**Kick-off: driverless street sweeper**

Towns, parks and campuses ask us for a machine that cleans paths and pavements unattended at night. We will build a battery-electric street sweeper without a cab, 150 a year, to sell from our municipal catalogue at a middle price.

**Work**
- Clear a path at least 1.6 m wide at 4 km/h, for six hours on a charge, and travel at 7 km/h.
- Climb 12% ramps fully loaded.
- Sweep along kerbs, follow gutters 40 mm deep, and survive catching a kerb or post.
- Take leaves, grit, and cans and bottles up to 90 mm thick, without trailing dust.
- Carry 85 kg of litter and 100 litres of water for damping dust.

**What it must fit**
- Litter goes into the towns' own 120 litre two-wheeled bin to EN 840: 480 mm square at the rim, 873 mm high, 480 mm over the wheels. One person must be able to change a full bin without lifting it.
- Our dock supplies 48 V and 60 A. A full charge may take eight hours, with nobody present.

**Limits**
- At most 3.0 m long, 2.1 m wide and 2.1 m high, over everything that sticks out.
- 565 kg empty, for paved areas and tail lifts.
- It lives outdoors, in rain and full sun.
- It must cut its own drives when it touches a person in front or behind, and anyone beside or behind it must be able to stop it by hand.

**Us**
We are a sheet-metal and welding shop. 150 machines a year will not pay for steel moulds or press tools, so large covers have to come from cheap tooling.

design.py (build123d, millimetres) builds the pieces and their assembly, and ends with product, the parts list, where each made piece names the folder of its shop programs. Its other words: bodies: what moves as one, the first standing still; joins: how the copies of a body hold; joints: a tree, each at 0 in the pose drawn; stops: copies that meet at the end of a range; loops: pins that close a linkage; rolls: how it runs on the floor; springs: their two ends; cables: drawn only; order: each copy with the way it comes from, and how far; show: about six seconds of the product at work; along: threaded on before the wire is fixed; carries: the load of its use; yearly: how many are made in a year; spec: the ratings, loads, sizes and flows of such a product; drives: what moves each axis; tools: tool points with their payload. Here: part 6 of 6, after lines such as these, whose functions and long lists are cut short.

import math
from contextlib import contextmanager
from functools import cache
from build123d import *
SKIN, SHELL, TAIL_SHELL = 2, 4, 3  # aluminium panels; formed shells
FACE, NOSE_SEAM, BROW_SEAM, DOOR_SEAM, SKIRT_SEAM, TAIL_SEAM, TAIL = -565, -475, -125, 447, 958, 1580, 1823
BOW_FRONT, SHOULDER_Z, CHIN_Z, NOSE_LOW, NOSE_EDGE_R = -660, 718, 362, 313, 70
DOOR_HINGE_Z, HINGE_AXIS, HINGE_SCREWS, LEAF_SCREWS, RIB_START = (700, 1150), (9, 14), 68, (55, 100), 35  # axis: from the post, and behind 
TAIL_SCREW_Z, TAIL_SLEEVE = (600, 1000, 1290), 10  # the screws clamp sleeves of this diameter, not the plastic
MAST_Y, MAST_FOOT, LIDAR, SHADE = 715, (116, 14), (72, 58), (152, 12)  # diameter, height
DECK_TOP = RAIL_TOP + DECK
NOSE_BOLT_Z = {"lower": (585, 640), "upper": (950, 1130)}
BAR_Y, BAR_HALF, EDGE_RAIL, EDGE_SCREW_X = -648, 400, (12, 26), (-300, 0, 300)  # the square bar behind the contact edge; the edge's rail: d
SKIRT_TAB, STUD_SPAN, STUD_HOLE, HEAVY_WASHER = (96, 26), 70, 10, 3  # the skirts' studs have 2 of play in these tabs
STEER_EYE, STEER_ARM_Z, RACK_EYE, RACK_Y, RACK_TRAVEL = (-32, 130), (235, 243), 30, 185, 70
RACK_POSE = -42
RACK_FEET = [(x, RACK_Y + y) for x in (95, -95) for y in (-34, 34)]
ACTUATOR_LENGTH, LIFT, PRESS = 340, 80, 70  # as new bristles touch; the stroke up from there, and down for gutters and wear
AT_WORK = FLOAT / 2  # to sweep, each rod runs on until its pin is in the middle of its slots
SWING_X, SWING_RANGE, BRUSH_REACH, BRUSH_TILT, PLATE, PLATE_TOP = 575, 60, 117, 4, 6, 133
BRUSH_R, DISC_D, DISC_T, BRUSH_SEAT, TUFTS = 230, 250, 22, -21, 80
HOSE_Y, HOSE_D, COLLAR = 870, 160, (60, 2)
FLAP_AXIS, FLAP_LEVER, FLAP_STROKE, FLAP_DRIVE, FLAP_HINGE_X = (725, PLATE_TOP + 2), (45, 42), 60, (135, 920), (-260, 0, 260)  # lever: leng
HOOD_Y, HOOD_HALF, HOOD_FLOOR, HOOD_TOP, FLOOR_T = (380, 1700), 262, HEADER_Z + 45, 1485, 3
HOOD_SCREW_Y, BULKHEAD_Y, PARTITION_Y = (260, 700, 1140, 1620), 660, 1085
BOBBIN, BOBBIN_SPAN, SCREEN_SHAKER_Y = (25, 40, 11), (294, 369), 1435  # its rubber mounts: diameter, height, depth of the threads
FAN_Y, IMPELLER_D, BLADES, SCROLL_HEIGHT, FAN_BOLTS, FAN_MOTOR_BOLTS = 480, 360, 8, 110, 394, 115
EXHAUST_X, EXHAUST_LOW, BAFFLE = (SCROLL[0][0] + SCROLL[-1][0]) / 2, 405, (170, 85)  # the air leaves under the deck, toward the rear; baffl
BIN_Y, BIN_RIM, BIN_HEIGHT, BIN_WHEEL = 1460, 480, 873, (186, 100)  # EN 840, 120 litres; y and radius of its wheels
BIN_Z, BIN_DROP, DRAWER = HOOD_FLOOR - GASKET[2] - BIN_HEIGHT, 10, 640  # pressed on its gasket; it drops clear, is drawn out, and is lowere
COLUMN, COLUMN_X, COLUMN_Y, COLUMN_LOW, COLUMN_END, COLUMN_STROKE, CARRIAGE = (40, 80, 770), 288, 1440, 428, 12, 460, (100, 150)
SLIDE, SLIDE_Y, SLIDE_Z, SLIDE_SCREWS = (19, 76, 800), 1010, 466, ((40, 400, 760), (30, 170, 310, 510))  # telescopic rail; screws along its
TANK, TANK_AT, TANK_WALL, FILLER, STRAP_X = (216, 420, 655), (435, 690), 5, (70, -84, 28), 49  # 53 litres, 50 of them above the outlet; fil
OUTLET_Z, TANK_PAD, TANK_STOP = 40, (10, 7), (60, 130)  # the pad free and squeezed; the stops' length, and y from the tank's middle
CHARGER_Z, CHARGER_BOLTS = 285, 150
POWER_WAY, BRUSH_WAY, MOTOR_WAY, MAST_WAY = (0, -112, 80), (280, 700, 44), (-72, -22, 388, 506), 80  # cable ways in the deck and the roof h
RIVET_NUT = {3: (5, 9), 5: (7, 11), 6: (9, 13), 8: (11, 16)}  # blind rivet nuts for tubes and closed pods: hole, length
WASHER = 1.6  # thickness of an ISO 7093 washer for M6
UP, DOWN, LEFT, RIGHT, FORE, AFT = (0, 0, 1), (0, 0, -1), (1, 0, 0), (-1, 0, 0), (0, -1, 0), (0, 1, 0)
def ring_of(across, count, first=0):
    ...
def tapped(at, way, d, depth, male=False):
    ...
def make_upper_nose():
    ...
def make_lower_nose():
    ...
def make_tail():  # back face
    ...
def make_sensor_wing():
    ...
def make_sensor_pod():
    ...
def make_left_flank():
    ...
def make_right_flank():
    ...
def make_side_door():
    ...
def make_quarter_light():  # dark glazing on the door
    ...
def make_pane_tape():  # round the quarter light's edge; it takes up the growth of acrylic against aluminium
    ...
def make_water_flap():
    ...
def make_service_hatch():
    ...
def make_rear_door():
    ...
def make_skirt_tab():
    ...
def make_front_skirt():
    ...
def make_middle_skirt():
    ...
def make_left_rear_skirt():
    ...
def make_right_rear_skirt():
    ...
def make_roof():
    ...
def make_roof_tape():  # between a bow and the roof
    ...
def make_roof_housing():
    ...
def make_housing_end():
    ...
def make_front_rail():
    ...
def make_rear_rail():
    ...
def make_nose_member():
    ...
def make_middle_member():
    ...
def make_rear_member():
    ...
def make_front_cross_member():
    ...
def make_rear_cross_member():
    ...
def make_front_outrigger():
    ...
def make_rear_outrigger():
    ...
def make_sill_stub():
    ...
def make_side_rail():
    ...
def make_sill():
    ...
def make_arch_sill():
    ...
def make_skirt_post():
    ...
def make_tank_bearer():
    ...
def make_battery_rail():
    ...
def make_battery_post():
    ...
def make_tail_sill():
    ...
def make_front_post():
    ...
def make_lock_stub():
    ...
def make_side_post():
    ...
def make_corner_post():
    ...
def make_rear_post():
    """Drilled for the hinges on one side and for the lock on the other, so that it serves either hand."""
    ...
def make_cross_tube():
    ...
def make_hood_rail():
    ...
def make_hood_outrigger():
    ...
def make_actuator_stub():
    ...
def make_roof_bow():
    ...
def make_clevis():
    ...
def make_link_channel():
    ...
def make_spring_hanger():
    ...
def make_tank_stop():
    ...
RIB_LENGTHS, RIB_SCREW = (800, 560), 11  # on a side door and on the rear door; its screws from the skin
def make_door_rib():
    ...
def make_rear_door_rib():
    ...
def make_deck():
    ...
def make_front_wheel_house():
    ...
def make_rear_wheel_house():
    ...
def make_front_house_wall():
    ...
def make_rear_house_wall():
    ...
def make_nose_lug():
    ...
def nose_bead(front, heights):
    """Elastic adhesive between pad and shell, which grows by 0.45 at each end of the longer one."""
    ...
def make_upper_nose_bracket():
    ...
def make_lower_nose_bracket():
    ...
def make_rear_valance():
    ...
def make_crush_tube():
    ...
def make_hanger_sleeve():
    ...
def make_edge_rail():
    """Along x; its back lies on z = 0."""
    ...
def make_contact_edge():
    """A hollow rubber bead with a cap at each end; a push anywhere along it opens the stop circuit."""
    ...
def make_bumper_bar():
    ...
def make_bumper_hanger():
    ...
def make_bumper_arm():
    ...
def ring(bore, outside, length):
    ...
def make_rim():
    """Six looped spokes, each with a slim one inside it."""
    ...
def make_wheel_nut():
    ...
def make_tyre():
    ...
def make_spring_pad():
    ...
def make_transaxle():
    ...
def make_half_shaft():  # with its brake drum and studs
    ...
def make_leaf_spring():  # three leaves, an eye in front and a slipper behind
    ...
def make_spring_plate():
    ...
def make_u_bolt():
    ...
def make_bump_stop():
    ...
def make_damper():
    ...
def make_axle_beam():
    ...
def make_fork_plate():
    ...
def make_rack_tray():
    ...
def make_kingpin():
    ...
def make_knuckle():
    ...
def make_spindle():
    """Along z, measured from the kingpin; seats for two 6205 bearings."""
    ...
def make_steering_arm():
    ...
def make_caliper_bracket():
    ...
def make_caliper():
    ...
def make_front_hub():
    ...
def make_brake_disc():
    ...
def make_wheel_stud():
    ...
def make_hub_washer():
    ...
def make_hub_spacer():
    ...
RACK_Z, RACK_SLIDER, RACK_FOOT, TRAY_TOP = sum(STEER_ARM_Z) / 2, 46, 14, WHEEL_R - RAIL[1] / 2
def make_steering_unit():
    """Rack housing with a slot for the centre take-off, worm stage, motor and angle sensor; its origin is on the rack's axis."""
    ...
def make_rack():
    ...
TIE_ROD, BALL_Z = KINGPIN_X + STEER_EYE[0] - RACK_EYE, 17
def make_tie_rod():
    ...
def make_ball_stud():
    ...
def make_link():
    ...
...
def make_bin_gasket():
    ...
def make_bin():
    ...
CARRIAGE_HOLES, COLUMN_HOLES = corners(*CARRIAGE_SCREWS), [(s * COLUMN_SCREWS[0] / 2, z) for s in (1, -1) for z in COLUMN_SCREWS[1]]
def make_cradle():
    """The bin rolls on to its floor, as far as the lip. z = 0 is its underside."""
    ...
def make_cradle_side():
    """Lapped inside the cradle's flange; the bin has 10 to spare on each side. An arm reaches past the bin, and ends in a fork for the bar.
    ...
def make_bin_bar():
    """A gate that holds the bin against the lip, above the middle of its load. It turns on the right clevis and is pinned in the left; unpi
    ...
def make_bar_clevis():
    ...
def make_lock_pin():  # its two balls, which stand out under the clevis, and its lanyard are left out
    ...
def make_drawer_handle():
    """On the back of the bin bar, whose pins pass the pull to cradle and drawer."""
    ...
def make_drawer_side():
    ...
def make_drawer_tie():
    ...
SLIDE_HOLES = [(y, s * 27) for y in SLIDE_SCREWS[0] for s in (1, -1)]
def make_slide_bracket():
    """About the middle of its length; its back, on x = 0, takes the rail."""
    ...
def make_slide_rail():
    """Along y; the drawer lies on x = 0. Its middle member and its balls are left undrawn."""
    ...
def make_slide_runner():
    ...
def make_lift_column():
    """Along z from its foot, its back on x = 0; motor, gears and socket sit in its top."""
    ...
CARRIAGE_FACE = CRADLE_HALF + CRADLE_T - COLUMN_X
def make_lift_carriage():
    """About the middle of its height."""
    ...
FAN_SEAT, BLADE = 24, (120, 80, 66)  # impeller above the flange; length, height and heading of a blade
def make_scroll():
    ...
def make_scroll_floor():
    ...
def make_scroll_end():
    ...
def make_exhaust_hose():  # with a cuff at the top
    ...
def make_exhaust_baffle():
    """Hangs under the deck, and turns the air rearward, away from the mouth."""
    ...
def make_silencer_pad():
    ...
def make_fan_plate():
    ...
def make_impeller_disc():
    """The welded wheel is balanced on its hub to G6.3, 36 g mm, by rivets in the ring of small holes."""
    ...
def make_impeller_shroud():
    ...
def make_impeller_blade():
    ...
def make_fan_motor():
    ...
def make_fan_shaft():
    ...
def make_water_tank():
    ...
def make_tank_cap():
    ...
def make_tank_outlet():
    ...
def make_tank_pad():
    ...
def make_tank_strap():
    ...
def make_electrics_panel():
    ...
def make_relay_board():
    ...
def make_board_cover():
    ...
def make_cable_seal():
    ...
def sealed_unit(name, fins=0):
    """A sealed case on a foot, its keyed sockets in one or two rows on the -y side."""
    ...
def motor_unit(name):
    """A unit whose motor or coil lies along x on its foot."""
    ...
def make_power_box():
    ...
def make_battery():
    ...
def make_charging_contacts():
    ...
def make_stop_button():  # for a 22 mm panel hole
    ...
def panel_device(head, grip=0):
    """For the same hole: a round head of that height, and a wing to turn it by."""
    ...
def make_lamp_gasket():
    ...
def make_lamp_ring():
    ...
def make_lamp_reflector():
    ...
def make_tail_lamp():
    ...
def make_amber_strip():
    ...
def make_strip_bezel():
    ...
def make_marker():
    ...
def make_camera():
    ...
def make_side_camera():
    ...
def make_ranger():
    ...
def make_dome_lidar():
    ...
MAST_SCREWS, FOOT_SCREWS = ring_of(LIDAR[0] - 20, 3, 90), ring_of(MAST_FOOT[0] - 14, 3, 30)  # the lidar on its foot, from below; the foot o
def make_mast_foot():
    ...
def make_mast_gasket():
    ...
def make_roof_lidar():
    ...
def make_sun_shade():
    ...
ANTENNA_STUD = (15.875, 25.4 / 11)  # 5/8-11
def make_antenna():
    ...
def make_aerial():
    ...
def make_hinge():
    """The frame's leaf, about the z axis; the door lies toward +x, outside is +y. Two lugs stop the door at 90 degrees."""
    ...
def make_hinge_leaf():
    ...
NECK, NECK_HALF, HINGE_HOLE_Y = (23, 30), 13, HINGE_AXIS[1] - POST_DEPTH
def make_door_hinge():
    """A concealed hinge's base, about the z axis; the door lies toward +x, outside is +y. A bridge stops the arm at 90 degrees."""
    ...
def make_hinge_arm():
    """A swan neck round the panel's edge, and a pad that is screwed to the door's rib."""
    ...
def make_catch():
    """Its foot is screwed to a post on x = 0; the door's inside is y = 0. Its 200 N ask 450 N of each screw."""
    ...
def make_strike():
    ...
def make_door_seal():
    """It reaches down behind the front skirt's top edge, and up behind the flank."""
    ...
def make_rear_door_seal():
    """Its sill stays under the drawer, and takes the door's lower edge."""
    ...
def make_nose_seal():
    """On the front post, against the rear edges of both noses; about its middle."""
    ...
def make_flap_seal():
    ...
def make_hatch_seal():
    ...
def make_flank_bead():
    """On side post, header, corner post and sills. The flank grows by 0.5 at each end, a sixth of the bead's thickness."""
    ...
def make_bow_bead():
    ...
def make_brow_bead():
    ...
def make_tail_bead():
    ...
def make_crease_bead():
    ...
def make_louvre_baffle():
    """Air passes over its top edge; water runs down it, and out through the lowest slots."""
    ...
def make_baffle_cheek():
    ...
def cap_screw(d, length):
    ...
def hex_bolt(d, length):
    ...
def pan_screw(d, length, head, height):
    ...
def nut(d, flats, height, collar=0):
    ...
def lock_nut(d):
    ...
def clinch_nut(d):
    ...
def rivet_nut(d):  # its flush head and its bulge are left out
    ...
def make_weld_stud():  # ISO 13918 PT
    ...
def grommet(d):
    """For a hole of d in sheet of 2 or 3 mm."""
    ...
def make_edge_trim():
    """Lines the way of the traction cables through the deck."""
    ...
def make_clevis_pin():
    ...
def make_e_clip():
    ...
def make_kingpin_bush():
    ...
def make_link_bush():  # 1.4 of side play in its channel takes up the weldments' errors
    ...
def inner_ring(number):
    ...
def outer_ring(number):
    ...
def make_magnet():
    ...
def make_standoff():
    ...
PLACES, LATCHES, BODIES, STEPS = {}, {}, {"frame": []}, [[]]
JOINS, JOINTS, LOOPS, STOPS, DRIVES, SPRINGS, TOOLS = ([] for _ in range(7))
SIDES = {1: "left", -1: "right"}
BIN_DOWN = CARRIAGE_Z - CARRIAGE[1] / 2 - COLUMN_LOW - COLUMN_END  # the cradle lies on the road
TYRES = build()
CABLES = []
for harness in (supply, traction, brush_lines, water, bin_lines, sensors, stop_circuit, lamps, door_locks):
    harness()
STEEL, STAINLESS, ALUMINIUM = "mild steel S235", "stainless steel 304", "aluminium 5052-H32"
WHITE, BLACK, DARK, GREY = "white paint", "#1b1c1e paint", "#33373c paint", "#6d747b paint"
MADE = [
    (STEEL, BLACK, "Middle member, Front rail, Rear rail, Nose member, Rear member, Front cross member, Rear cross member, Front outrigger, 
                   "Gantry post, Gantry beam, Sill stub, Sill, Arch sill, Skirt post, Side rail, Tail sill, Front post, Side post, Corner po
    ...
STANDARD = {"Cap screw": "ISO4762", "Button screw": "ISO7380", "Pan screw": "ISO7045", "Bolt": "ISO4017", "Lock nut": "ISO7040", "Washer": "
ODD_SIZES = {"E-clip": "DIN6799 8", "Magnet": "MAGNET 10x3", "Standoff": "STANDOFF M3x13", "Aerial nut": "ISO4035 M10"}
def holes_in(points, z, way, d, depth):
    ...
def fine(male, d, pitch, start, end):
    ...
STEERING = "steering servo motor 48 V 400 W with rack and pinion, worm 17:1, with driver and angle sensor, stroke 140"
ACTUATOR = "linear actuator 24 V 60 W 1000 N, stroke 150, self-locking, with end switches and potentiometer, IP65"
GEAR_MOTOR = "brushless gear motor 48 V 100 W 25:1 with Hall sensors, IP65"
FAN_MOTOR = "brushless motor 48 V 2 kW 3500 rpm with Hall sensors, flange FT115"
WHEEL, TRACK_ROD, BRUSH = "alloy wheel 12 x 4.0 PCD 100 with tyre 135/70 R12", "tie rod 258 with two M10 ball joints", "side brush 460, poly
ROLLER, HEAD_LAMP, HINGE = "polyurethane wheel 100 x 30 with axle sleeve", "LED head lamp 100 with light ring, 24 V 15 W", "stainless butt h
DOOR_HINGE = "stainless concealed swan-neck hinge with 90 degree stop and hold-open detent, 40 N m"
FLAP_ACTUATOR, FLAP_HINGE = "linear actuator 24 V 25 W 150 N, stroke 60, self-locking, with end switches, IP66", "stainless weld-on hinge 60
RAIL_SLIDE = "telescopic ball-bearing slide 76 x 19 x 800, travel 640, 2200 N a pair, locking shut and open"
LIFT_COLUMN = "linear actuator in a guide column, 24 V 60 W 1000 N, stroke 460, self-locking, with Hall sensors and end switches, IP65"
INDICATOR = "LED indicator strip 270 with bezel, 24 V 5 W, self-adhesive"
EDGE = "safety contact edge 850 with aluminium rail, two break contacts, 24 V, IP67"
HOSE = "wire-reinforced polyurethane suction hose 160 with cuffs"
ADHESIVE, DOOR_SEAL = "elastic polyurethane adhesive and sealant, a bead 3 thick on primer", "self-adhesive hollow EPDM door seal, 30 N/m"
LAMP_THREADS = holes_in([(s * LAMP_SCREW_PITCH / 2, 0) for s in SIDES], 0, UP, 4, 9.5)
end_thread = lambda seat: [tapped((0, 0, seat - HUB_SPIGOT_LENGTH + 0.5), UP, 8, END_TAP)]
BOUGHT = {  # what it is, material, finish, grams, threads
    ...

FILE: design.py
    "Kingpin bush": ("flanged bronze bush 20 x 25 x 23 with graphite plugs", "phosphor bronze", "phosphor bronze", 45),
    "Steering unit": (STEERING, "aluminium", "aluminium", 6000, holes_in([(x, y - RACK_Y) for x, y in RACK_FEET], TRAY_TOP - RACK_Z, UP, 8, RACK_FOOT)),
    "Rack": (STEERING, "steel", "steel", 750),
    "Tie rod": (TRACK_ROD, "steel", BLACK, 450),
    "Ball stud": (TRACK_ROD, "steel", "steel", 40, [tapped((0, 0, -BALL_Z - 21), UP, 10, 15, True)]),
    "Actuator": (ACTUATOR, "aluminium", "aluminium", 1600),
    "Actuator rod": (ACTUATOR, STAINLESS, STAINLESS, 400),
    "Balance spring": ("stainless extension spring 3 x 26, 86 coils, free length 300, 0.68 N/mm, initial tension 15 N", "stainless spring steel 301", STAINLESS, 350),
    "Flap actuator": (FLAP_ACTUATOR, "aluminium", "aluminium", 550),
    "Flap rod": (FLAP_ACTUATOR, STAINLESS, STAINLESS, 120),
    "Flap hinge": (FLAP_HINGE, STAINLESS, STAINLESS, 30),
    "Flap leaf": (FLAP_HINGE, STAINLESS, STAINLESS, 28),
    "Gear motor": (GEAR_MOTOR, "aluminium", GREY, 2400),
    "Brush shaft": (GEAR_MOTOR, "steel", "steel", 300, end_thread(BRUSH_SEAT)),
    "Brush disc": (BRUSH, "PP", "#5f6470 plastic", 850),
    "Bristles": (BRUSH, "PP", "#141414 plastic", 1200),
    "Angle sensor": ("Hall angle sensor 5 V with flange, IP67", "aluminium", DARK, 90),
    "Nozzle": ("flat spray nozzle M8 with 6 mm push-in fitting", "brass", "brass", 25, [tapped((0, 0, 0), DOWN, 8, 13, True)]),
    "Large washer M8": ("large washer ISO 7093 for M8, 8.4 x 24 x 2", "steel", "zinc steel", 6),
    "Tail sleeve": ("stainless spacer sleeve 6.4 x 10 x 3", STAINLESS, STAINLESS, 1),
    "Large washer M6": ("large washer ISO 7093 for M6, 6.4 x 18 x 1.6", STAINLESS, STAINLESS, 3),
    "Heavy washer M6": ("heavy washer DIN 7349 for M6, 6.4 x 17 x 3", STAINLESS, STAINLESS, 4.6),
    **{f"Star screw M6x{length}": (f"star knob 36 with stainless stud M6 x {length}", STAINLESS, "black plastic", 12 + length // 5, fine(True, 6, 1, -length, min(20 - length, 0))) for length in (12, 20, 115)},
    "Clevis pin": ("clevis pin 10 x 45 with groove for DIN 6799", "steel", "zinc steel", 35),
    "Lock pin": ("stainless ball-lock pin 10 x 40 with push button and lanyard", STAINLESS, STAINLESS, 60),
    **{f"Rivet nut M{d}": (f"blind rivet nut M{d} with flush head", "steel", "zinc steel", d // 2, [tapped((0, 0, 0), DOWN, d, length)]) for d, (_, length) in RIVET_NUT.items()},
    **{f"Grommet {d}": (f"rubber grommet for a {d} mm hole", "rubber EPDM", "black rubber", d // 10) for d in (POWER_WAY[2], BRUSH_WAY[2], CHEST_WAY[2])},
    **{f"{name} ring {number}": (f"sealed ball bearing {number}-2RS", "steel", "steel", grams) for number, weights in ((6204, (30, 76)), (6205, (38, 92))) for name, grams in zip(("Inner", "Outer"), weights)},
    "Pane tape": ("acrylic foam bonding tape 12 x 1, 1400 long", "foam", "black foam", 12),
    "Roof tape": ("acrylic foam bonding tape 22 x 3, 870 long", "foam", "black foam", 40),
    **{f"{name} bead": (f"{ADHESIVE}, {grams} g", "TPU", f"{colour} rubber", grams) for name, colour, grams in (
        ("Flank", "black", 230), ("Bow", "black", 7), ("Upper nose", "black", 33), ("Lower nose", "black", 13), ("Crease", "black", 52), ("Brow", "black", 28), ("Tail", "white", 55))},
    **{f"{name} seal": (f"{DOOR_SEAL}, {length} long", "rubber EPDM", "black rubber", length // 25) for name, length in (("Door", 3400), ("Rear door", 3150), ("Hatch", 1700), ("Flap", 800), ("Nose", 760))},
    "Weld stud": ("aluminium weld stud ISO 13918 PT M6 x 16", ALUMINIUM, "aluminium", 1.3, fine(True, 6, 1, 1.5, 16)),
    "Edge trim": ("rubber edge trim for 2 mm sheet, 315 long", "rubber EPDM", "black rubber", 10),
    "Edge rail": (EDGE, "aluminium", BLACK, 450, holes_in([(x, 0) for x in EDGE_SCREW_X], 0, UP, 6, EDGE_RAIL[0])),
    "Contact edge": (EDGE, "rubber EPDM", "black rubber", 600),
    "Roller": (ROLLER, "PA6", "#d9822b plastic", 240),
    "Roller sleeve": (ROLLER, "steel", "zinc steel", 70),
    "Hose": (HOSE, "TPU", "#4a4d50 rubber", 1900),
    "Hose cuff": (HOSE, "TPU", "black rubber", 80),
    "Exhaust hose": ("wire-reinforced PVC air hose 160 with one cuff", "TPU", "#4a4d50 rubber", 900),
    "Hose clamp": ("worm-drive hose clamp 150-170", STAINLESS, STAINLESS, 60),
    "Filter": ("pleated water-repellent polyester panel filter 230 x 650 x 100, 3.9 m2, with gasket", "PET", "white plastic", 1900),
    "Filter shaker": ("vibration motor 24 V 30 W", "aluminium", GREY, 900),
    "Screen shaker": ("vibration motor 24 V 15 W, IP67", "aluminium", GREY, 350),
    "Rubber mount": ("rubber-metal buffer 25 x 40 with two M6 tapped holes", "rubber", "black rubber", 40, [tapped((0, 0, 0), UP, 6, BOBBIN[2]), tapped((0, 0, BOBBIN[1]), DOWN, 6, BOBBIN[2])]),
    "Fan motor": (FAN_MOTOR, "aluminium", DARK, 10700, holes_in(ring_of(FAN_MOTOR_BOLTS, 4, 45), 0, UP, 8, 16)),
    "Fan shaft": (FAN_MOTOR, "steel", "steel", 300, end_thread(-FAN_SEAT)),
    "Bin": ("wheeled bin 120 litres EN 840, without lid", "HDPE", "#2f6b3a plastic", 8000),
    "Slide rail": (RAIL_SLIDE, "steel", "zinc steel", 2500, [tapped((SLIDE[0], y, z), RIGHT, 6, 12) for y, z in SLIDE_HOLES]),
    "Slide runner": (RAIL_SLIDE, "steel", "zinc steel", 1100, [tapped((0, y, 0), LEFT, 6, 10) for y in SLIDE_SCREWS[1]]),
    "Lift column": (LIFT_COLUMN, "aluminium", "aluminium", 3300, [tapped((0, y, z - COLUMN_LOW), RIGHT, 6, 14) for y, z in COLUMN_HOLES]),
    "Lift carriage": (LIFT_COLUMN, "aluminium", DARK, 700, [tapped((CARRIAGE_FACE, y, z), LEFT, 6, 15) for y, z in CARRIAGE_HOLES]),
    "Tank cap": ("vented push-on rubber filler cap 70", "rubber EPDM", "blue rubber", 50),
    "Tank outlet": ("spin-weld tank outlet 16 with strainer and 10 mm push-in fitting", "HDPE", "black plastic", 15),
    "Water pump": ("diaphragm water pump 24 V 60 W 4 bar", "aluminium", DARK, 1600),
    "Water valve": ("solenoid valve block 24 V 8 W", "PA6", "black plastic", 350),
    "Battery": ("lithium iron phosphate battery 48 V 240 Ah (16 cells, 12288 Wh) with protection board, thermistors, main contactor and CAN, sealed plug-in poles, IP67", "steel", "#2d4f7c paint", 98000),
    "Power box": ("power distribution box 48 V with isolator switch, 200 A main fuse, branch fuses, precharge, drive contactor, and a charge contactor that the pilot contact closes, IP67", "aluminium", GREY, 3800),
    "Traction controller": ("motor controller 48 V 220 A with CAN and brake output, IP65", "aluminium", "aluminium", 2200),
    "Fan driver": ("motor driver 48 V 110 A with CAN, IP65", "aluminium", "aluminium", 900),
    "Brush driver": ("motor driver 48 V 8 A, supply and CAN looped through, with switchable terminator, IP65", "aluminium", DARK, 240),
    "Brake unit": ("electro-hydraulic brake unit 12 V 120 W with CAN", "aluminium", "aluminium", 2400),
    "Computer": ("fanless driving computer 24 V 60 W with 5G modem, IP65", "aluminium", DARK, 3200),
    "Vehicle controller": ("vehicle controller 24 V 5 W with CAN and six 5 A actuator drivers, IP67", "aluminium", DARK, 1000),
    "Satellite receiver": ("RTK satellite receiver with inertial unit 12 V 3 W, IP65", "aluminium", "#2d4f7c paint", 300),
    "Network switch": ("Ethernet and camera switch 12 V 6 W with power over Ethernet, IP65", "aluminium", GREY, 400),
    "Safety relay": ("two-channel safety relay 24 V 3 W with inputs for stop buttons and contact edges, IP65", "PA6", "yellow plastic", 300),
    "Converter 24 V": ("isolated converter 48 V to 24 V 40 A, IP65", "aluminium", "aluminium", 1100),
    "Converter 12 V": ("isolated converter 48 V to 12 V 25 A, IP65", "aluminium", "aluminium", 800),
    "Fuse box": ("sealed blade fuse box with two buses, IP67: 24 V with fuses of 30, 15, 5 and 2 A, 12 V with fuses of 15, 7.5 and 2 A", "PA6", "black plastic", 380),
    "Charging contacts": ("sprung charging contact block 60 V 60 A with pilot contact", "PA6", "black plastic", 600, holes_in([(s * CHARGER_BOLTS / 2, 0) for s in SIDES], 0, UP, 6, 13)),
    "Stop button": ("emergency stop switch 22 mm, two break contacts, 24 V 3 A", "PA6", "red plastic", 60, fine(True, 22, 1, 0, -14)),
    "Main switch": ("main switch 22 mm, lockable, 60 V 3 A", "PA6", "red plastic", 60, fine(True, 22, 1, 0, -14)),
    "Lift switch": ("selector switch 22 mm, up and down, springing back, 24 V 3 A", "PA6", "black plastic", 50, fine(True, 22, 1, 0, -14)),
    "Release lock": ("key cylinder 22 mm that pulls two Bowden cables", "brass", "chrome", 110, fine(True, 22, 1, 0, -14)),
    "Sounder": ("panel sounder 22 mm, 24 V 3 W, 90 dB", "PA6", "black plastic", 30, fine(True, 22, 1, 0, -14)),
    "Ranger": ("ultrasonic range sensor 20 mm on a bus, 24 V 1 W", "PC", BLACK, 20),
    "Button nut": ("ring nut M22x1", "PA6", "black plastic", 4, fine(False, 22, 1, 0, 6)),
    "Lamp ring": (HEAD_LAMP, "PC", "#e8eef5 plastic", 50),
    "Lamp reflector": (HEAD_LAMP, "aluminium", "chrome", 130, LAMP_THREADS),
    "Lamp gasket": ("foam gasket for a 100 mm lamp", "foam", "black foam", 2),
    "Tail lamp": ("LED tail, brake and indicator lamp 100, 24 V 10 W", "PC", "red plastic", 130, LAMP_THREADS),
    "Amber strip": (INDICATOR, "PC", "#ff7a14 plastic", 80),
    "Strip bezel": (INDICATOR, "PC", "black plastic", 15),
    "Marker": ("LED marker lamp 36, 24 V 1 W", "PC", "#ff8c1a plastic", 25),
    "Camera": ("flush camera 20 mm, 12 V 2 W", "aluminium", BLACK, 40),
    "Side camera": ("flush camera 20 mm with bezel, 12 V 2 W", "PC", "#c9cdd1 plastic", 55),
    "Dome lidar": ("hemispherical lidar sensor 12 V 7 W", "aluminium", "#0e2a3a plastic", 250),
    "Roof lidar": ("spinning lidar sensor, 32 lines, 12 V 10 W", "aluminium", "#15171a plastic", 500, holes_in(MAST_SCREWS, 0, UP, 4, 10) + [tapped((0, 0, LIDAR[1]), DOWN, 5, 10)]),
    "Antenna": ("satellite antenna with 5/8-11 stud", "ASA", "white plastic", 350, fine(True, *ANTENNA_STUD, 0, -16)),
    "Antenna nut": ("thin nut 5/8-11", STAINLESS, STAINLESS, 20, fine(False, *ANTENNA_STUD, 0, 9.5)),
    "Aerial": ("5G stub antenna with M10 stud", "ASA", "white plastic", 40, [tapped((0, 0, 0), DOWN, 10, 12, True)]),
    "Hinge": (HINGE, STAINLESS, STAINLESS, 28),
    "Hinge leaf": (HINGE, STAINLESS, STAINLESS, 22),
    "Door hinge": (DOOR_HINGE, STAINLESS, STAINLESS, 130),
    "Hinge arm": (DOOR_HINGE, STAINLESS, STAINLESS, 260, [tapped((x, HINGE_AXIS[1] - RIB_SCREW, 0.1 - NECK_HALF), UP, 5, 2 * NECK_HALF - 0.2) for x in LEAF_SCREWS]),
    "Catch": ("magnetic door lock 24 V 3 W on a bus, 200 N without current, released by current or by its lever and Bowden cable, with ejector pin and foot for two M6 screws", "steel", BLACK, 190),
    "Strike": ("strike plate for a magnetic door lock", "steel", "zinc steel", 19),
}


def parts_list():
    pieces = {name: {"folder": name.lower().replace(" ", "_").replace("-", "_"), "material": material, "finish": finish} for material, finish, names in MADE for name in names.split(", ")}
    pieces |= {name: dict(zip(("bought", "material", "finish", "grams", "threads"), entry)) for name, entry in BOUGHT.items()}
    for name in PLACES.keys() - pieces.keys():
        kind, _, size = name.rpartition(" ")
        locked = kind.endswith("screw") or name.startswith("Bolt M8")  # the M10 bolts have lock nuts
        pieces[name] = {"bought": ODD_SIZES.get(name) or f"{STANDARD[kind]} {size}" + " with nylon patch" * locked}
    for name in ("E-clip", "Hose clamp"):
        pieces[name]["flexible"] = True
    return {name: pieces[name] for name in PLACES}


def copies(name, piece):
    return [place * piece for place in PLACES[name]]


def lifts(stroke):
    """Below 0 the brushes stay on the road, and the pins go down their slots."""
    return {joint: value for name in ("left", "right", "middle") for joint, value in ((f"{name} lift", stroke), (f"{name} float.slide", max(-1.05 * stroke, 0)))}


def brush_turns(degrees):
    return {f"{side} {row} brush": degrees for side in SIDES.values() for row in ("front", "middle")}


if __name__ == "__main__":
    assembly = Compound(children=[
        *copies("Middle member", make_middle_member()),  # Middle member
        *copies("Front rail", make_front_rail()),  # Front rail
        *copies("Rear rail", make_rear_rail()),  # Rear rail
        *copies("Nose member", make_nose_member()),  # Nose member
        *copies("Rear member", make_rear_member()),  # Rear member
        *copies("Front cross member", make_front_cross_member()),  # Front cross member
        *copies("Spring hanger", make_spring_hanger()),  # Spring hanger
        *copies("Clevis", make_clevis()),  # Clevis
        *copies("Rear cross member", make_rear_cross_member()),  # Rear cross member
        *copies("Front outrigger", make_front_outrigger()),  # Front outrigger
        *copies("Rear outrigger", make_rear_outrigger()),  # Rear outrigger
        *copies("Link channel", make_link_channel()),  # Link channel
        *copies("Crush tube", make_crush_tube()),  # Crush tube
        *copies("Tank bearer", make_tank_bearer()),  # Tank bearer
        *copies("Bumper hanger", make_bumper_hanger()),  # Bumper hanger
        *copies("Bumper bar", make_bumper_bar()),  # Bumper bar
        *copies("Deck", make_deck()),  # Deck
        *copies("Clinch nut M5", clinch_nut(5)),  # Clinch nut M5
        *copies("Clinch nut M6", clinch_nut(6)),  # Clinch nut M6
        *copies("Gantry post", make_gantry_post()),  # Gantry post
        *copies("Gantry beam", make_gantry_beam()),  # Gantry beam
        *copies("Slide bracket", make_slide_bracket()),  # Slide bracket
        *copies("Tank stop", make_tank_stop()),  # Tank stop
        *copies("Sill stub", make_sill_stub()),  # Sill stub
        *copies("Sill", make_sill()),  # Sill
        *copies("Skirt post", make_skirt_post()),  # Skirt post
        *copies("Tail sill", make_tail_sill()),  # Tail sill
        *copies("Front post", make_front_post()),  # Front post
        *copies("Side post", make_side_post()),  # Side post
        *copies("Corner post", make_corner_post()),  # Corner post
        *copies("Arch sill", make_arch_sill()),  # Arch sill
        *copies("Side rail", make_side_rail()),  # Side rail
        *copies("Skirt tab", make_skirt_tab()),  # Skirt tab
        *copies("Nose lug", make_nose_lug()),  # Nose lug
        *copies("Lock stub", make_lock_stub()),  # Lock stub
        *copies("Cross tube", make_cross_tube()),  # Cross tube
        *copies("Rivet nut M5", rivet_nut(5)),  # Rivet nut M5
        *copies("Battery post", make_battery_post()),  # Battery post
        *copies("Battery rail", make_battery_rail()),  # Battery rail
        *copies("Rivet nut M8", rivet_nut(8)),  # Rivet nut M8
        *copies("Rear post", make_rear_post()),  # Rear post
        *copies("Hood outrigger", make_hood_outrigger()),  # Hood outrigger
        *copies("Hood rail", make_hood_rail()),  # Hood rail
        *copies("Actuator stub", make_actuator_stub()),  # Actuator stub
        *copies("Roof bow", make_roof_bow()),  # Roof bow
        *copies("Grommet 80", grommet(80)),  # Grommet 80
        *copies("Grommet 44", grommet(44)),  # Grommet 44
        *copies("Edge trim", make_edge_trim()),  # Edge trim
        *copies("Brake unit", motor_unit("Brake unit")),  # Brake unit
        *copies("Button screw M5x10", pan_screw(5, 10, 9.5, 2.75)),  # Button screw M5x10
        *copies("Power box", make_power_box()),  # Power box
        *copies("Traction controller", sealed_unit("Traction controller", 11)),  # Traction controller
        *copies("Water pump", motor_unit("Water pump")),  # Water pump
        *copies("Water valve", motor_unit("Water valve")),  # Water valve
        *copies("Electrics panel", make_electrics_panel()),  # Electrics panel
        *copies("Standoff", make_standoff()),  # Standoff
        *copies("Relay board", make_relay_board()),  # Relay board
        *copies("Pan screw M3x6", pan_screw(3, 6, 5.6, 2.4)),  # Pan screw M3x6
        *copies("Board cover", make_board_cover()),  # Board cover
        *copies("Cable seal", make_cable_seal()),  # Cable seal
        *copies("Computer", sealed_unit("Computer", 14)),  # Computer
        *copies("Network switch", sealed_unit("Network switch")),  # Network switch
        *copies("Satellite receiver", sealed_unit("Satellite receiver")),  # Satellite receiver
        *copies("Safety relay", sealed_unit("Safety relay")),  # Safety relay
        *copies("Fuse box", sealed_unit("Fuse box")),  # Fuse box
        *copies("Vehicle controller", sealed_unit("Vehicle controller")),  # Vehicle controller
        *copies("Fan driver", sealed_unit("Fan driver", 8)),  # Fan driver
        *copies("Converter 12 V", sealed_unit("Converter 12 V", 8)),  # Converter 12 V
        *copies("Converter 24 V", sealed_unit("Converter 24 V", 8)),  # Converter 24 V
        *copies("Brush driver", sealed_unit("Brush driver")),  # Brush driver
        *copies("Button screw M5x16", pan_screw(5, 16, 9.5, 2.75)),  # Button screw M5x16
        *copies("Water tank", make_water_tank()),  # Water tank
        *copies("Tank outlet", make_tank_outlet()),  # Tank outlet
        *copies("Tank cap", make_tank_cap()),  # Tank cap
        *copies("Tank pad", make_tank_pad()),  # Tank pad
        *copies("Tank strap", make_tank_strap()),  # Tank strap
        *copies("Cap screw M6x12", cap_screw(6, 12)),  # Cap screw M6x12
        *copies("Hood floor", make_hood_floor()),  # Hood floor
        *copies("Hood collar", make_hood_collar()),  # Hood collar
        *copies("Scroll", make_scroll()),  # Scroll
        *copies("Scroll floor", make_scroll_floor()),  # Scroll floor
        *copies("Scroll end", make_scroll_end()),  # Scroll end
        *copies("Duct side", make_duct_side()),  # Duct side
        *copies("Deflector", make_deflector()),  # Deflector
        *copies("Duct end", make_duct_end()),  # Duct end
        *copies("Partition", make_partition()),  # Partition
        *copies("Hood bulkhead", make_hood_bulkhead()),  # Hood bulkhead
        *copies("Hood cover", make_hood_cover()),  # Hood cover
        *copies("Hood end", make_hood_end()),  # Hood end
        *copies("Chest shell", make_chest_shell()),  # Chest shell
        *copies("Chest floor", make_chest_floor()),  # Chest floor
        *copies("Tube sheet", make_tube_sheet()),  # Tube sheet
        *copies("Chest frame", make_chest_frame()),  # Chest frame
        *copies("Wear liner", make_wear_liner()),  # Wear liner
        *copies("Silencer pad", make_silencer_pad()),  # Silencer pad
        *copies("Bin gasket", make_bin_gasket()),  # Bin gasket
        *copies("Grommet 12", grommet(12)),  # Grommet 12
        *copies("Filter", make_filter()),  # Filter
        *copies("Filter clamp", make_filter_clamp()),  # Filter clamp
        *copies("Filter shaker", motor_unit("Filter shaker")),  # Filter shaker
        *copies("Star screw M6x115", star_screw(115)),  # Star screw M6x115
        *copies("Lid gasket", make_lid_gasket()),  # Lid gasket
        *copies("Chest lid", make_chest_lid()),  # Chest lid
        *copies("Star screw M6x20", star_screw(20)),  # Star screw M6x20
        *copies("Pan gasket", make_pan_gasket()),  # Pan gasket
        *copies("Rubber mount", make_rubber_mount()),  # Rubber mount
        *copies("Leaf screen", make_leaf_screen()),  # Leaf screen
        *copies("Screen shaker", motor_unit("Screen shaker")),  # Screen shaker
        *copies("Star screw M6x12", star_screw(12)),  # Star screw M6x12
        *copies("Fan motor", make_fan_motor()),  # Fan motor
        *copies("Fan shaft", make_fan_shaft()),  # Fan shaft
        *copies("Fan plate", make_fan_plate()),  # Fan plate
        *copies("Cap screw M8x22", cap_screw(8, 22)),  # Cap screw M8x22
        *copies("Drive hub", make_drive_hub()),  # Drive hub
        *copies("Large washer M8", ring(8.4, 24, 2)),  # Large washer M8
        *copies("Bolt M8x16", hex_bolt(8, 16)),  # Bolt M8x16
        *copies("Impeller disc", make_impeller_disc()),  # Impeller disc
        *copies("Impeller blade", make_impeller_blade()),  # Impeller blade
        *copies("Impeller shroud", make_impeller_shroud()),  # Impeller shroud
        *copies("Cap screw M8x12", cap_screw(8, 12)),  # Cap screw M8x12
        *copies("Cap screw M6x20", cap_screw(6, 20)),  # Cap screw M6x20
        *copies("Button screw M5x12", pan_screw(5, 12, 9.5, 2.75)),  # Button screw M5x12
        *copies("Exhaust hose", make_exhaust_hose()),  # Exhaust hose
        *copies("Hose clamp", make_hose_clamp()),  # Hose clamp
        *copies("Exhaust baffle", make_exhaust_baffle()),  # Exhaust baffle
        *copies("Drawer tie", make_drawer_tie()),  # Drawer tie
        *copies("Drawer side", make_drawer_side()),  # Drawer side
        *copies("Slide rail", make_slide_rail()),  # Slide rail
        *copies("Slide runner", make_slide_runner()),  # Slide runner
        *copies("Button screw M6x12", pan_screw(6, 12, 10.5, 3.3)),  # Button screw M6x12
        *copies("Lift column", make_lift_column()),  # Lift column
        *copies("Lift carriage", make_lift_carriage()),  # Lift carriage
        *copies("Button screw M6x16", pan_screw(6, 16, 10.5, 3.3)),  # Button screw M6x16
        *copies("Cradle", make_cradle()),  # Cradle
        *copies("Cradle side", make_cradle_side()),  # Cradle side
        *copies("Bar clevis", make_bar_clevis()),  # Bar clevis
        *copies("Dust pan", make_dust_pan()),  # Dust pan
        *copies("Pan front", make_pan_front()),  # Pan front
        *copies("Pan plate", make_pan_plate()),  # Pan plate
        *copies("Pan hook", make_pan_hook()),  # Pan hook
        *copies("Bin bar", make_bin_bar()),  # Bin bar
        *copies("Drawer handle", make_drawer_handle()),  # Drawer handle
        *copies("Lock pin", make_lock_pin()),  # Lock pin
        *copies("Rivet nut M6", rivet_nut(6)),  # Rivet nut M6
        *copies("Front wheel house", make_front_wheel_house()),  # Front wheel house
        *copies("Front house wall", make_front_house_wall()),  # Front house wall
        *copies("Rear wheel house", make_rear_wheel_house()),  # Rear wheel house
        *copies("Rear house wall", make_rear_house_wall()),  # Rear house wall
        *copies("Axle beam", make_axle_beam()),  # Axle beam
        *copies("Rack tray", make_rack_tray()),  # Rack tray
        *copies("Spring pad", make_spring_pad()),  # Spring pad
        *copies("Fork plate", make_fork_plate()),  # Fork plate
        *copies("Knuckle", make_knuckle()),  # Knuckle
        *copies("Spindle", make_spindle()),  # Spindle
        *copies("Steering arm", make_steering_arm()),  # Steering arm
        *copies("Caliper bracket", make_caliper_bracket()),  # Caliper bracket
        *copies("Kingpin bush", make_kingpin_bush()),  # Kingpin bush
        *copies("Kingpin", make_kingpin()),  # Kingpin
        *copies("Washer M16", ring(17, 30, 3)),  # Washer M16
        *copies("Lock nut M16", lock_nut(16)),  # Lock nut M16
        *copies("Front hub", make_front_hub()),  # Front hub
        *copies("Inner ring 6205", inner_ring(6205)),  # Inner ring 6205
        *copies("Outer ring 6205", outer_ring(6205)),  # Outer ring 6205
        *copies("Hub spacer", make_hub_spacer()),  # Hub spacer
        *copies("Brake disc", make_brake_disc()),  # Brake disc
        *copies("Wheel stud", make_wheel_stud()),  # Wheel stud
        *copies("Hub washer", make_hub_washer()),  # Hub washer
        *copies("Caliper", make_caliper()),  # Caliper
        *copies("Bolt M8x20", hex_bolt(8, 20)),  # Bolt M8x20
        *copies("Steering unit", make_steering_unit()),  # Steering unit
        *copies("Rack", make_rack()),  # Rack
        *copies("Tie rod", make_tie_rod()),  # Tie rod
        *copies("Ball stud", make_ball_stud()),  # Ball stud
        *copies("Lock nut M10", lock_nut(10)),  # Lock nut M10
        *copies("Leaf spring", make_leaf_spring()),  # Leaf spring
        *copies("Hanger sleeve", make_hanger_sleeve()),  # Hanger sleeve
        *copies("Spring plate", make_spring_plate()),  # Spring plate
        *copies("U-bolt", make_u_bolt()),  # U-bolt
        *copies("Bump stop", make_bump_stop()),  # Bump stop
        *copies("Bolt M10x75", hex_bolt(10, 75)),  # Bolt M10x75
        *copies("Damper", make_damper()),  # Damper
        *copies("Clevis pin", make_clevis_pin()),  # Clevis pin
        *copies("E-clip", make_e_clip()),  # E-clip
        *copies("Transaxle", make_transaxle()),  # Transaxle
        *copies("Half shaft", make_half_shaft()),  # Half shaft
        *copies("Hose", make_hose()),  # Hose
        *copies("Hose cuff", make_hose_cuff()),  # Hose cuff
        *copies("Actuator", make_actuator()),  # Actuator
        *copies("Actuator rod", make_actuator_rod()),  # Actuator rod
        *copies("Carrier tube", make_carrier_tube()),  # Carrier tube
        *copies("Lift cheek", make_lift_cheek()),  # Lift cheek
        *copies("Mouth beam", make_mouth_beam()),  # Mouth beam
        *copies("Motor plate", make_motor_plate()),  # Motor plate
        *copies("Brush arm", make_brush_arm()),  # Brush arm
        *copies("Brush lug", make_brush_lug()),  # Brush lug
        *copies("Mouth top", make_mouth_top()),  # Mouth top
        *copies("Mouth wall", make_mouth_wall()),  # Mouth wall
        *copies("Collar", make_collar()),  # Collar
        *copies("Flap blade", make_flap_blade()),  # Flap blade
        *copies("Flap lever", make_flap_lever()),  # Flap lever
        *copies("Flap hinge", make_flap_hinge()),  # Flap hinge
        *copies("Flap leaf", make_flap_leaf()),  # Flap leaf
        *copies("Mouth flap", make_mouth_flap()),  # Mouth flap
        *copies("Clamp strip", make_clamp_strip()),  # Clamp strip
        *copies("Flap lug", make_flap_lug()),  # Flap lug
        *copies("Flap actuator", make_flap_actuator()),  # Flap actuator
        *copies("Flap rod", make_flap_rod()),  # Flap rod
        *copies("Mouth skirt", make_mouth_skirt()),  # Mouth skirt
        *copies("Roller sleeve", make_roller_sleeve()),  # Roller sleeve
        *copies("Roller", make_roller()),  # Roller
        *copies("Bolt M10x55", hex_bolt(10, 55)),  # Bolt M10x55
        *copies("Link", make_link()),  # Link
        *copies("Link bush", make_link_bush()),  # Link bush
        *copies("Gear motor", make_gear_motor()),  # Gear motor
        *copies("Brush shaft", make_brush_shaft()),  # Brush shaft
        *copies("Cap screw M6x50", cap_screw(6, 50)),  # Cap screw M6x50
        *copies("Bumper arm", make_bumper_arm()),  # Bumper arm
        *copies("Edge rail", make_edge_rail()),  # Edge rail
        *copies("Contact edge", make_contact_edge()),  # Contact edge
        *copies("Cap screw M6x40", cap_screw(6, 40)),  # Cap screw M6x40
        *copies("Bolt M10x60", hex_bolt(10, 60)),  # Bolt M10x60
        *copies("Float cheek", make_float_cheek()),  # Float cheek
        *copies("Swing lug", make_swing_lug()),  # Swing lug
        *copies("Spring peg", make_spring_peg()),  # Spring peg
        *copies("Buffer tab", make_buffer_tab()),  # Buffer tab
        *copies("Swing housing", make_swing_housing()),  # Swing housing
        *copies("Inner ring 6204", inner_ring(6204)),  # Inner ring 6204
        *copies("Outer ring 6204", outer_ring(6204)),  # Outer ring 6204
        *copies("Swing spacer", make_swing_spacer()),  # Swing spacer
        *copies("Left arm spring", make_left_arm_spring()),  # Left arm spring
        *copies("Swing arm", make_swing_arm()),  # Swing arm
        *copies("Guard", make_guard()),  # Guard
        *copies("Stop pin", make_stop_pin()),  # Stop pin
        *copies("Swing shaft", make_swing_shaft()),  # Swing shaft
        *copies("Nozzle", make_nozzle()),  # Nozzle
        *copies("Magnet", make_magnet()),  # Magnet
        *copies("Angle sensor", make_angle_sensor()),  # Angle sensor
        *copies("Cap screw M6x16", cap_screw(6, 16)),  # Cap screw M6x16
        *copies("Balance spring", make_balance_spring()),  # Balance spring
        *copies("Right arm spring", make_right_arm_spring()),  # Right arm spring
        *copies("Tyre", make_tyre()),  # Tyre
        *copies("Rim", make_rim()),  # Rim
        *copies("Wheel nut", make_wheel_nut()),  # Wheel nut
        *copies("Brush disc", make_brush_disc()),  # Brush disc
        *copies("Bristles", make_bristles()),  # Bristles
        *copies("Bolt M8x35", hex_bolt(8, 35)),  # Bolt M8x35
        *copies("Battery", make_battery()),  # Battery
        *copies("Lower nose", make_lower_nose()),  # Lower nose

        *copies("Lower nose bracket", make_lower_nose_bracket()),  # Lower nose bracket
        *copies("Nose seal", make_nose_seal()),  # Nose seal
        *copies("Lower nose bead", nose_bead(BOW_FRONT, NOSE_BOLT_Z["lower"])),  # Lower nose bead
        *copies("Upper nose bead", nose_bead(FACE, NOSE_BOLT_Z["upper"])),  # Upper nose bead
        *copies("Crease bead", make_crease_bead()),  # Crease bead
        *copies("Lamp gasket", make_lamp_gasket()),  # Lamp gasket
        *copies("Lamp ring", make_lamp_ring()),  # Lamp ring
        *copies("Lamp reflector", make_lamp_reflector()),  # Lamp reflector
        *copies("Button screw M4x12", pan_screw(4, 12, 7.6, 2.2)),  # Button screw M4x12
        *copies("Marker", make_marker()),  # Marker
        *copies("Upper nose", make_upper_nose()),  # Upper nose
        *copies("Upper nose bracket", make_upper_nose_bracket()),  # Upper nose bracket
        *copies("Amber strip", make_amber_strip()),  # Amber strip
        *copies("Strip bezel", make_strip_bezel()),  # Strip bezel
        *copies("Camera", make_camera()),  # Camera
        *copies("Sensor wing", make_sensor_wing()),  # Sensor wing
        *copies("Rivet nut M3", rivet_nut(3)),  # Rivet nut M3
        *copies("Dome lidar", make_dome_lidar()),  # Dome lidar
        *copies("Pan screw M3x10", pan_screw(3, 10, 5.6, 2.4)),  # Pan screw M3x10
        *copies("Sensor pod", make_sensor_pod()),  # Sensor pod
        *copies("Front skirt", make_front_skirt()),  # Front skirt
        *copies("Middle skirt", make_middle_skirt()),  # Middle skirt
        *copies("Weld stud", make_weld_stud()),  # Weld stud
        *copies("Lock nut M6", lock_nut(6)),  # Lock nut M6
        *copies("Door seal", make_door_seal()),  # Door seal
        *copies("Flank bead", make_flank_bead()),  # Flank bead
        *copies("Bow bead", make_bow_bead()),  # Bow bead
        *copies("Louvre baffle", make_louvre_baffle()),  # Louvre baffle
        *copies("Baffle cheek", make_baffle_cheek()),  # Baffle cheek
        *copies("Flap seal", make_flap_seal()),  # Flap seal
        *copies("Hatch seal", make_hatch_seal()),  # Hatch seal
        *copies("Left rear skirt", make_left_rear_skirt()),  # Left rear skirt
        *copies("Ranger", make_ranger()),  # Ranger
        *copies("Catch", make_catch()),  # Catch
        *copies("Side door", make_side_door()),  # Side door
        *copies("Door rib", make_door_rib()),  # Door rib
        *copies("Door hinge", make_door_hinge()),  # Door hinge
        *copies("Hinge arm", make_hinge_arm()),  # Hinge arm
        *copies("Strike", make_strike()),  # Strike
        *copies("Pane tape", make_pane_tape()),  # Pane tape
        *copies("Quarter light", make_quarter_light()),  # Quarter light
        *copies("Left flank", make_left_flank()),  # Left flank
        *copies("Side camera", make_side_camera()),  # Side camera
        *copies("Water flap", make_water_flap()),  # Water flap
        *copies("Hinge", make_hinge()),  # Hinge
        *copies("Hinge leaf", make_hinge_leaf()),  # Hinge leaf
        *copies("Service hatch", make_service_hatch()),  # Service hatch
        *copies("Right rear skirt", make_right_rear_skirt()),  # Right rear skirt
        *copies("Right flank", make_right_flank()),  # Right flank
        *copies("Bin", make_bin()),  # Bin
        *copies("Rear valance", make_rear_valance()),  # Rear valance
        *copies("Rear door seal", make_rear_door_seal()),  # Rear door seal
        *copies("Charging contacts", make_charging_contacts()),  # Charging contacts
        *copies("Rear door", make_rear_door()),  # Rear door
        *copies("Rear door rib", make_rear_door_rib()),  # Rear door rib
        *copies("Tail", make_tail()),  # Tail
        *copies("Tail lamp", make_tail_lamp()),  # Tail lamp
        *copies("Stop button", make_stop_button()),  # Stop button
        *copies("Button nut", nut(22, 27, 6)),  # Button nut
        *copies("Main switch", panel_device(8, 14)),  # Main switch
        *copies("Lift switch", panel_device(8, 12)),  # Lift switch
        *copies("Release lock", panel_device(5)),  # Release lock
        *copies("Sounder", panel_device(6)),  # Sounder
        *copies("Tail sleeve", ring(6.4, TAIL_SLEEVE, TAIL_SHELL)),  # Tail sleeve
        *copies("Large washer M6", ring(6.4, 18, WASHER)),  # Large washer M6
        *copies("Heavy washer M6", ring(6.4, 17, HEAVY_WASHER)),  # Heavy washer M6
        *copies("Roof tape", make_roof_tape()),  # Roof tape
        *copies("Brow bead", make_brow_bead()),  # Brow bead
        *copies("Tail bead", make_tail_bead()),  # Tail bead
        *copies("Mast gasket", make_mast_gasket()),  # Mast gasket
        *copies("Roof", make_roof()),  # Roof
        *copies("Roof housing", make_roof_housing()),  # Roof housing
        *copies("Housing end", make_housing_end()),  # Housing end
        *copies("Aerial", make_aerial()),  # Aerial
        *copies("Aerial nut", nut(10, 16, 5)),  # Aerial nut
        *copies("Antenna", make_antenna()),  # Antenna
        *copies("Antenna nut", nut(ANTENNA_STUD[0], 23.8, 9.5)),  # Antenna nut
        *copies("Mast foot", make_mast_foot()),  # Mast foot
        *copies("Roof lidar", make_roof_lidar()),  # Roof lidar
        *copies("Cap screw M4x20", cap_screw(4, 20)),  # Cap screw M4x20
        *copies("Sun shade", make_sun_shade()),  # Sun shade
        *copies("Button screw M5x20", pan_screw(5, 20, 9.5, 2.75)),  # Button screw M5x20
    ])

product = {
    "name": "Autonomous street sweeper",
    "yearly": 150,
    "pieces": parts_list(),
    "bodies": BODIES,
    "joins": JOINS,
    "joints": JOINTS,
    "stops": STOPS,
    "loops": LOOPS,
    "drives": DRIVES,
    "tools": TOOLS,
    "springs": SPRINGS,
    # Rail 48 V: battery 240 Ah, whose contactor the main switch on the tail opens; 35 mm2 pair to the power box (isolator, 200 A fuse, precharge, drive contactor, branch fuses).
    #   the charging contacts are dead until the dock's pilot signal closes the charge contactor; then they feed 60 A
    #   traction controller, 150 A, 25 mm2 pair -> motor (three phases of 16 mm2), encoder and parking brake (signal cable)
    #   fan driver, 60 A, 2 x 10 mm2 -> fan motor with Hall sensors; steering servo with its own driver and angle sensor, 20 A, 2 x 2.5 mm2
    #   four brush drivers in a chain, 32 A, 2 x 4 mm2, with a CAN cable from each to the next -> one hybrid cable to each gear motor and its Hall sensors; the converters, 22 and 7 A, 2 x 4 mm2
    # Rail 24 V: converter, limited to 40 A (29 at most while sweeping, 39 with all at once), 2 x 6 mm2 -> fuse box -> vehicle controller (30 A fuse, 2 x 4 mm2), relay board (15 A, 2 x 2.5 mm2),
    #   computer with its 5G aerial (5 A, 2 x 1 mm2), safety relay (2 A, 2 x 1 mm2).
    #   vehicle controller -> three lift actuators and two bin columns (5 A each), flap actuator (2 A), lift switch, two arm angle sensors, four ultrasonic heads,
    #   two chains of door locks, CAN to the battery and to every driver
    #   relay board, 9 A, a fuse for each channel -> water pump and valve, the shakers of filters and leaf screen, head and tail lamps with their markers, brake lamps, left and right indicators, sounder
    # Rail 12 V: converter, limited to 25 A, 2 x 4 mm2 -> fuse box -> brake unit (10 A; 15 A fuse, 2 x 1.5 mm2), satellite receiver with its antenna (2 A, 2 x 1 mm2),
    #   network switch (7.5 A, 2 x 1 mm2) -> three lidars and six cameras, powered over their data cables.
    # Stop: any of four buttons, or a push on the front or rear contact edge, opens the safety relay, which drops the contactor of all 48 V drives and the actuators' enable;
    #   the parking brake closes without current.
    # Cables are tied to the nearest tube every 200 mm, and hang free at the lifts; the ties are left out
    "cables": CABLES,
    "rolls": {"along": FORE, "wheels": TYRES},
    "order": STEPS[0],
    "carries": [{"on": ["Bin-1"], "newtons": 850}, {"on": ["Water tank-1", "Water tank-2"], "newtons": 1050}],
    "show": [
        {"move": {**lifts(LIFT), "steering": -RACK_POSE}, "seconds": 1},
        {"light": True, "move": lifts(-AT_WORK), "seconds": 1},
        {"move": {"roll": 900, "fan": 7200, **brush_turns(1440)}, "seconds": 1.6, "steady": True},
        {"move": {"roll": 1400, "fan": 12600, "steering": 0, "right arm": 40, "flap lift": FLAP_STROKE, **brush_turns(2520)}, "seconds": 1.3, "steady": True},
        {"move": {"rear door": 90, "bin lift": BIN_DROP, "flap lift": 0}, "seconds": 0.8},
        {"move": {"drawer": DRAWER}, "seconds": 0.8},
        {"move": {"bin lift": BIN_DOWN}, "seconds": 1.2},
    ],
    # Six hours: 1.4 kW for the fan at 3,200 rpm and 0.55 kW for all else at 4 km/h; five with the fan at full speed.
    "spec": {"grams": 565000, "volts": 48, "run_hours": 6, "flows": [
        {"of": "air", "bar": 0, "in": [0, HOSE_Y, PLATE_TOP + 20], "out": [0, BIN_Y, HOOD_FLOOR - 100], "bore": 120},
        {"of": "air", "bar": 0, "in": [0, BULKHEAD_Y + 60, HOOD_LOW + 70], "out": [EXHAUST_X, HOSE_Y, EXHAUST_LOW + 20], "bore": 60},
        {"of": "water", "bar": 0, "in": [TANK_AT[0], TANK_AT[1] + FILLER[1], DECK_TOP + TANK[2]], "out": [TANK_AT[0], TANK_AT[1] + TANK[1] / 2 + 18, DECK_TOP + OUTLET_Z], "bore": 6},
    ]},
}
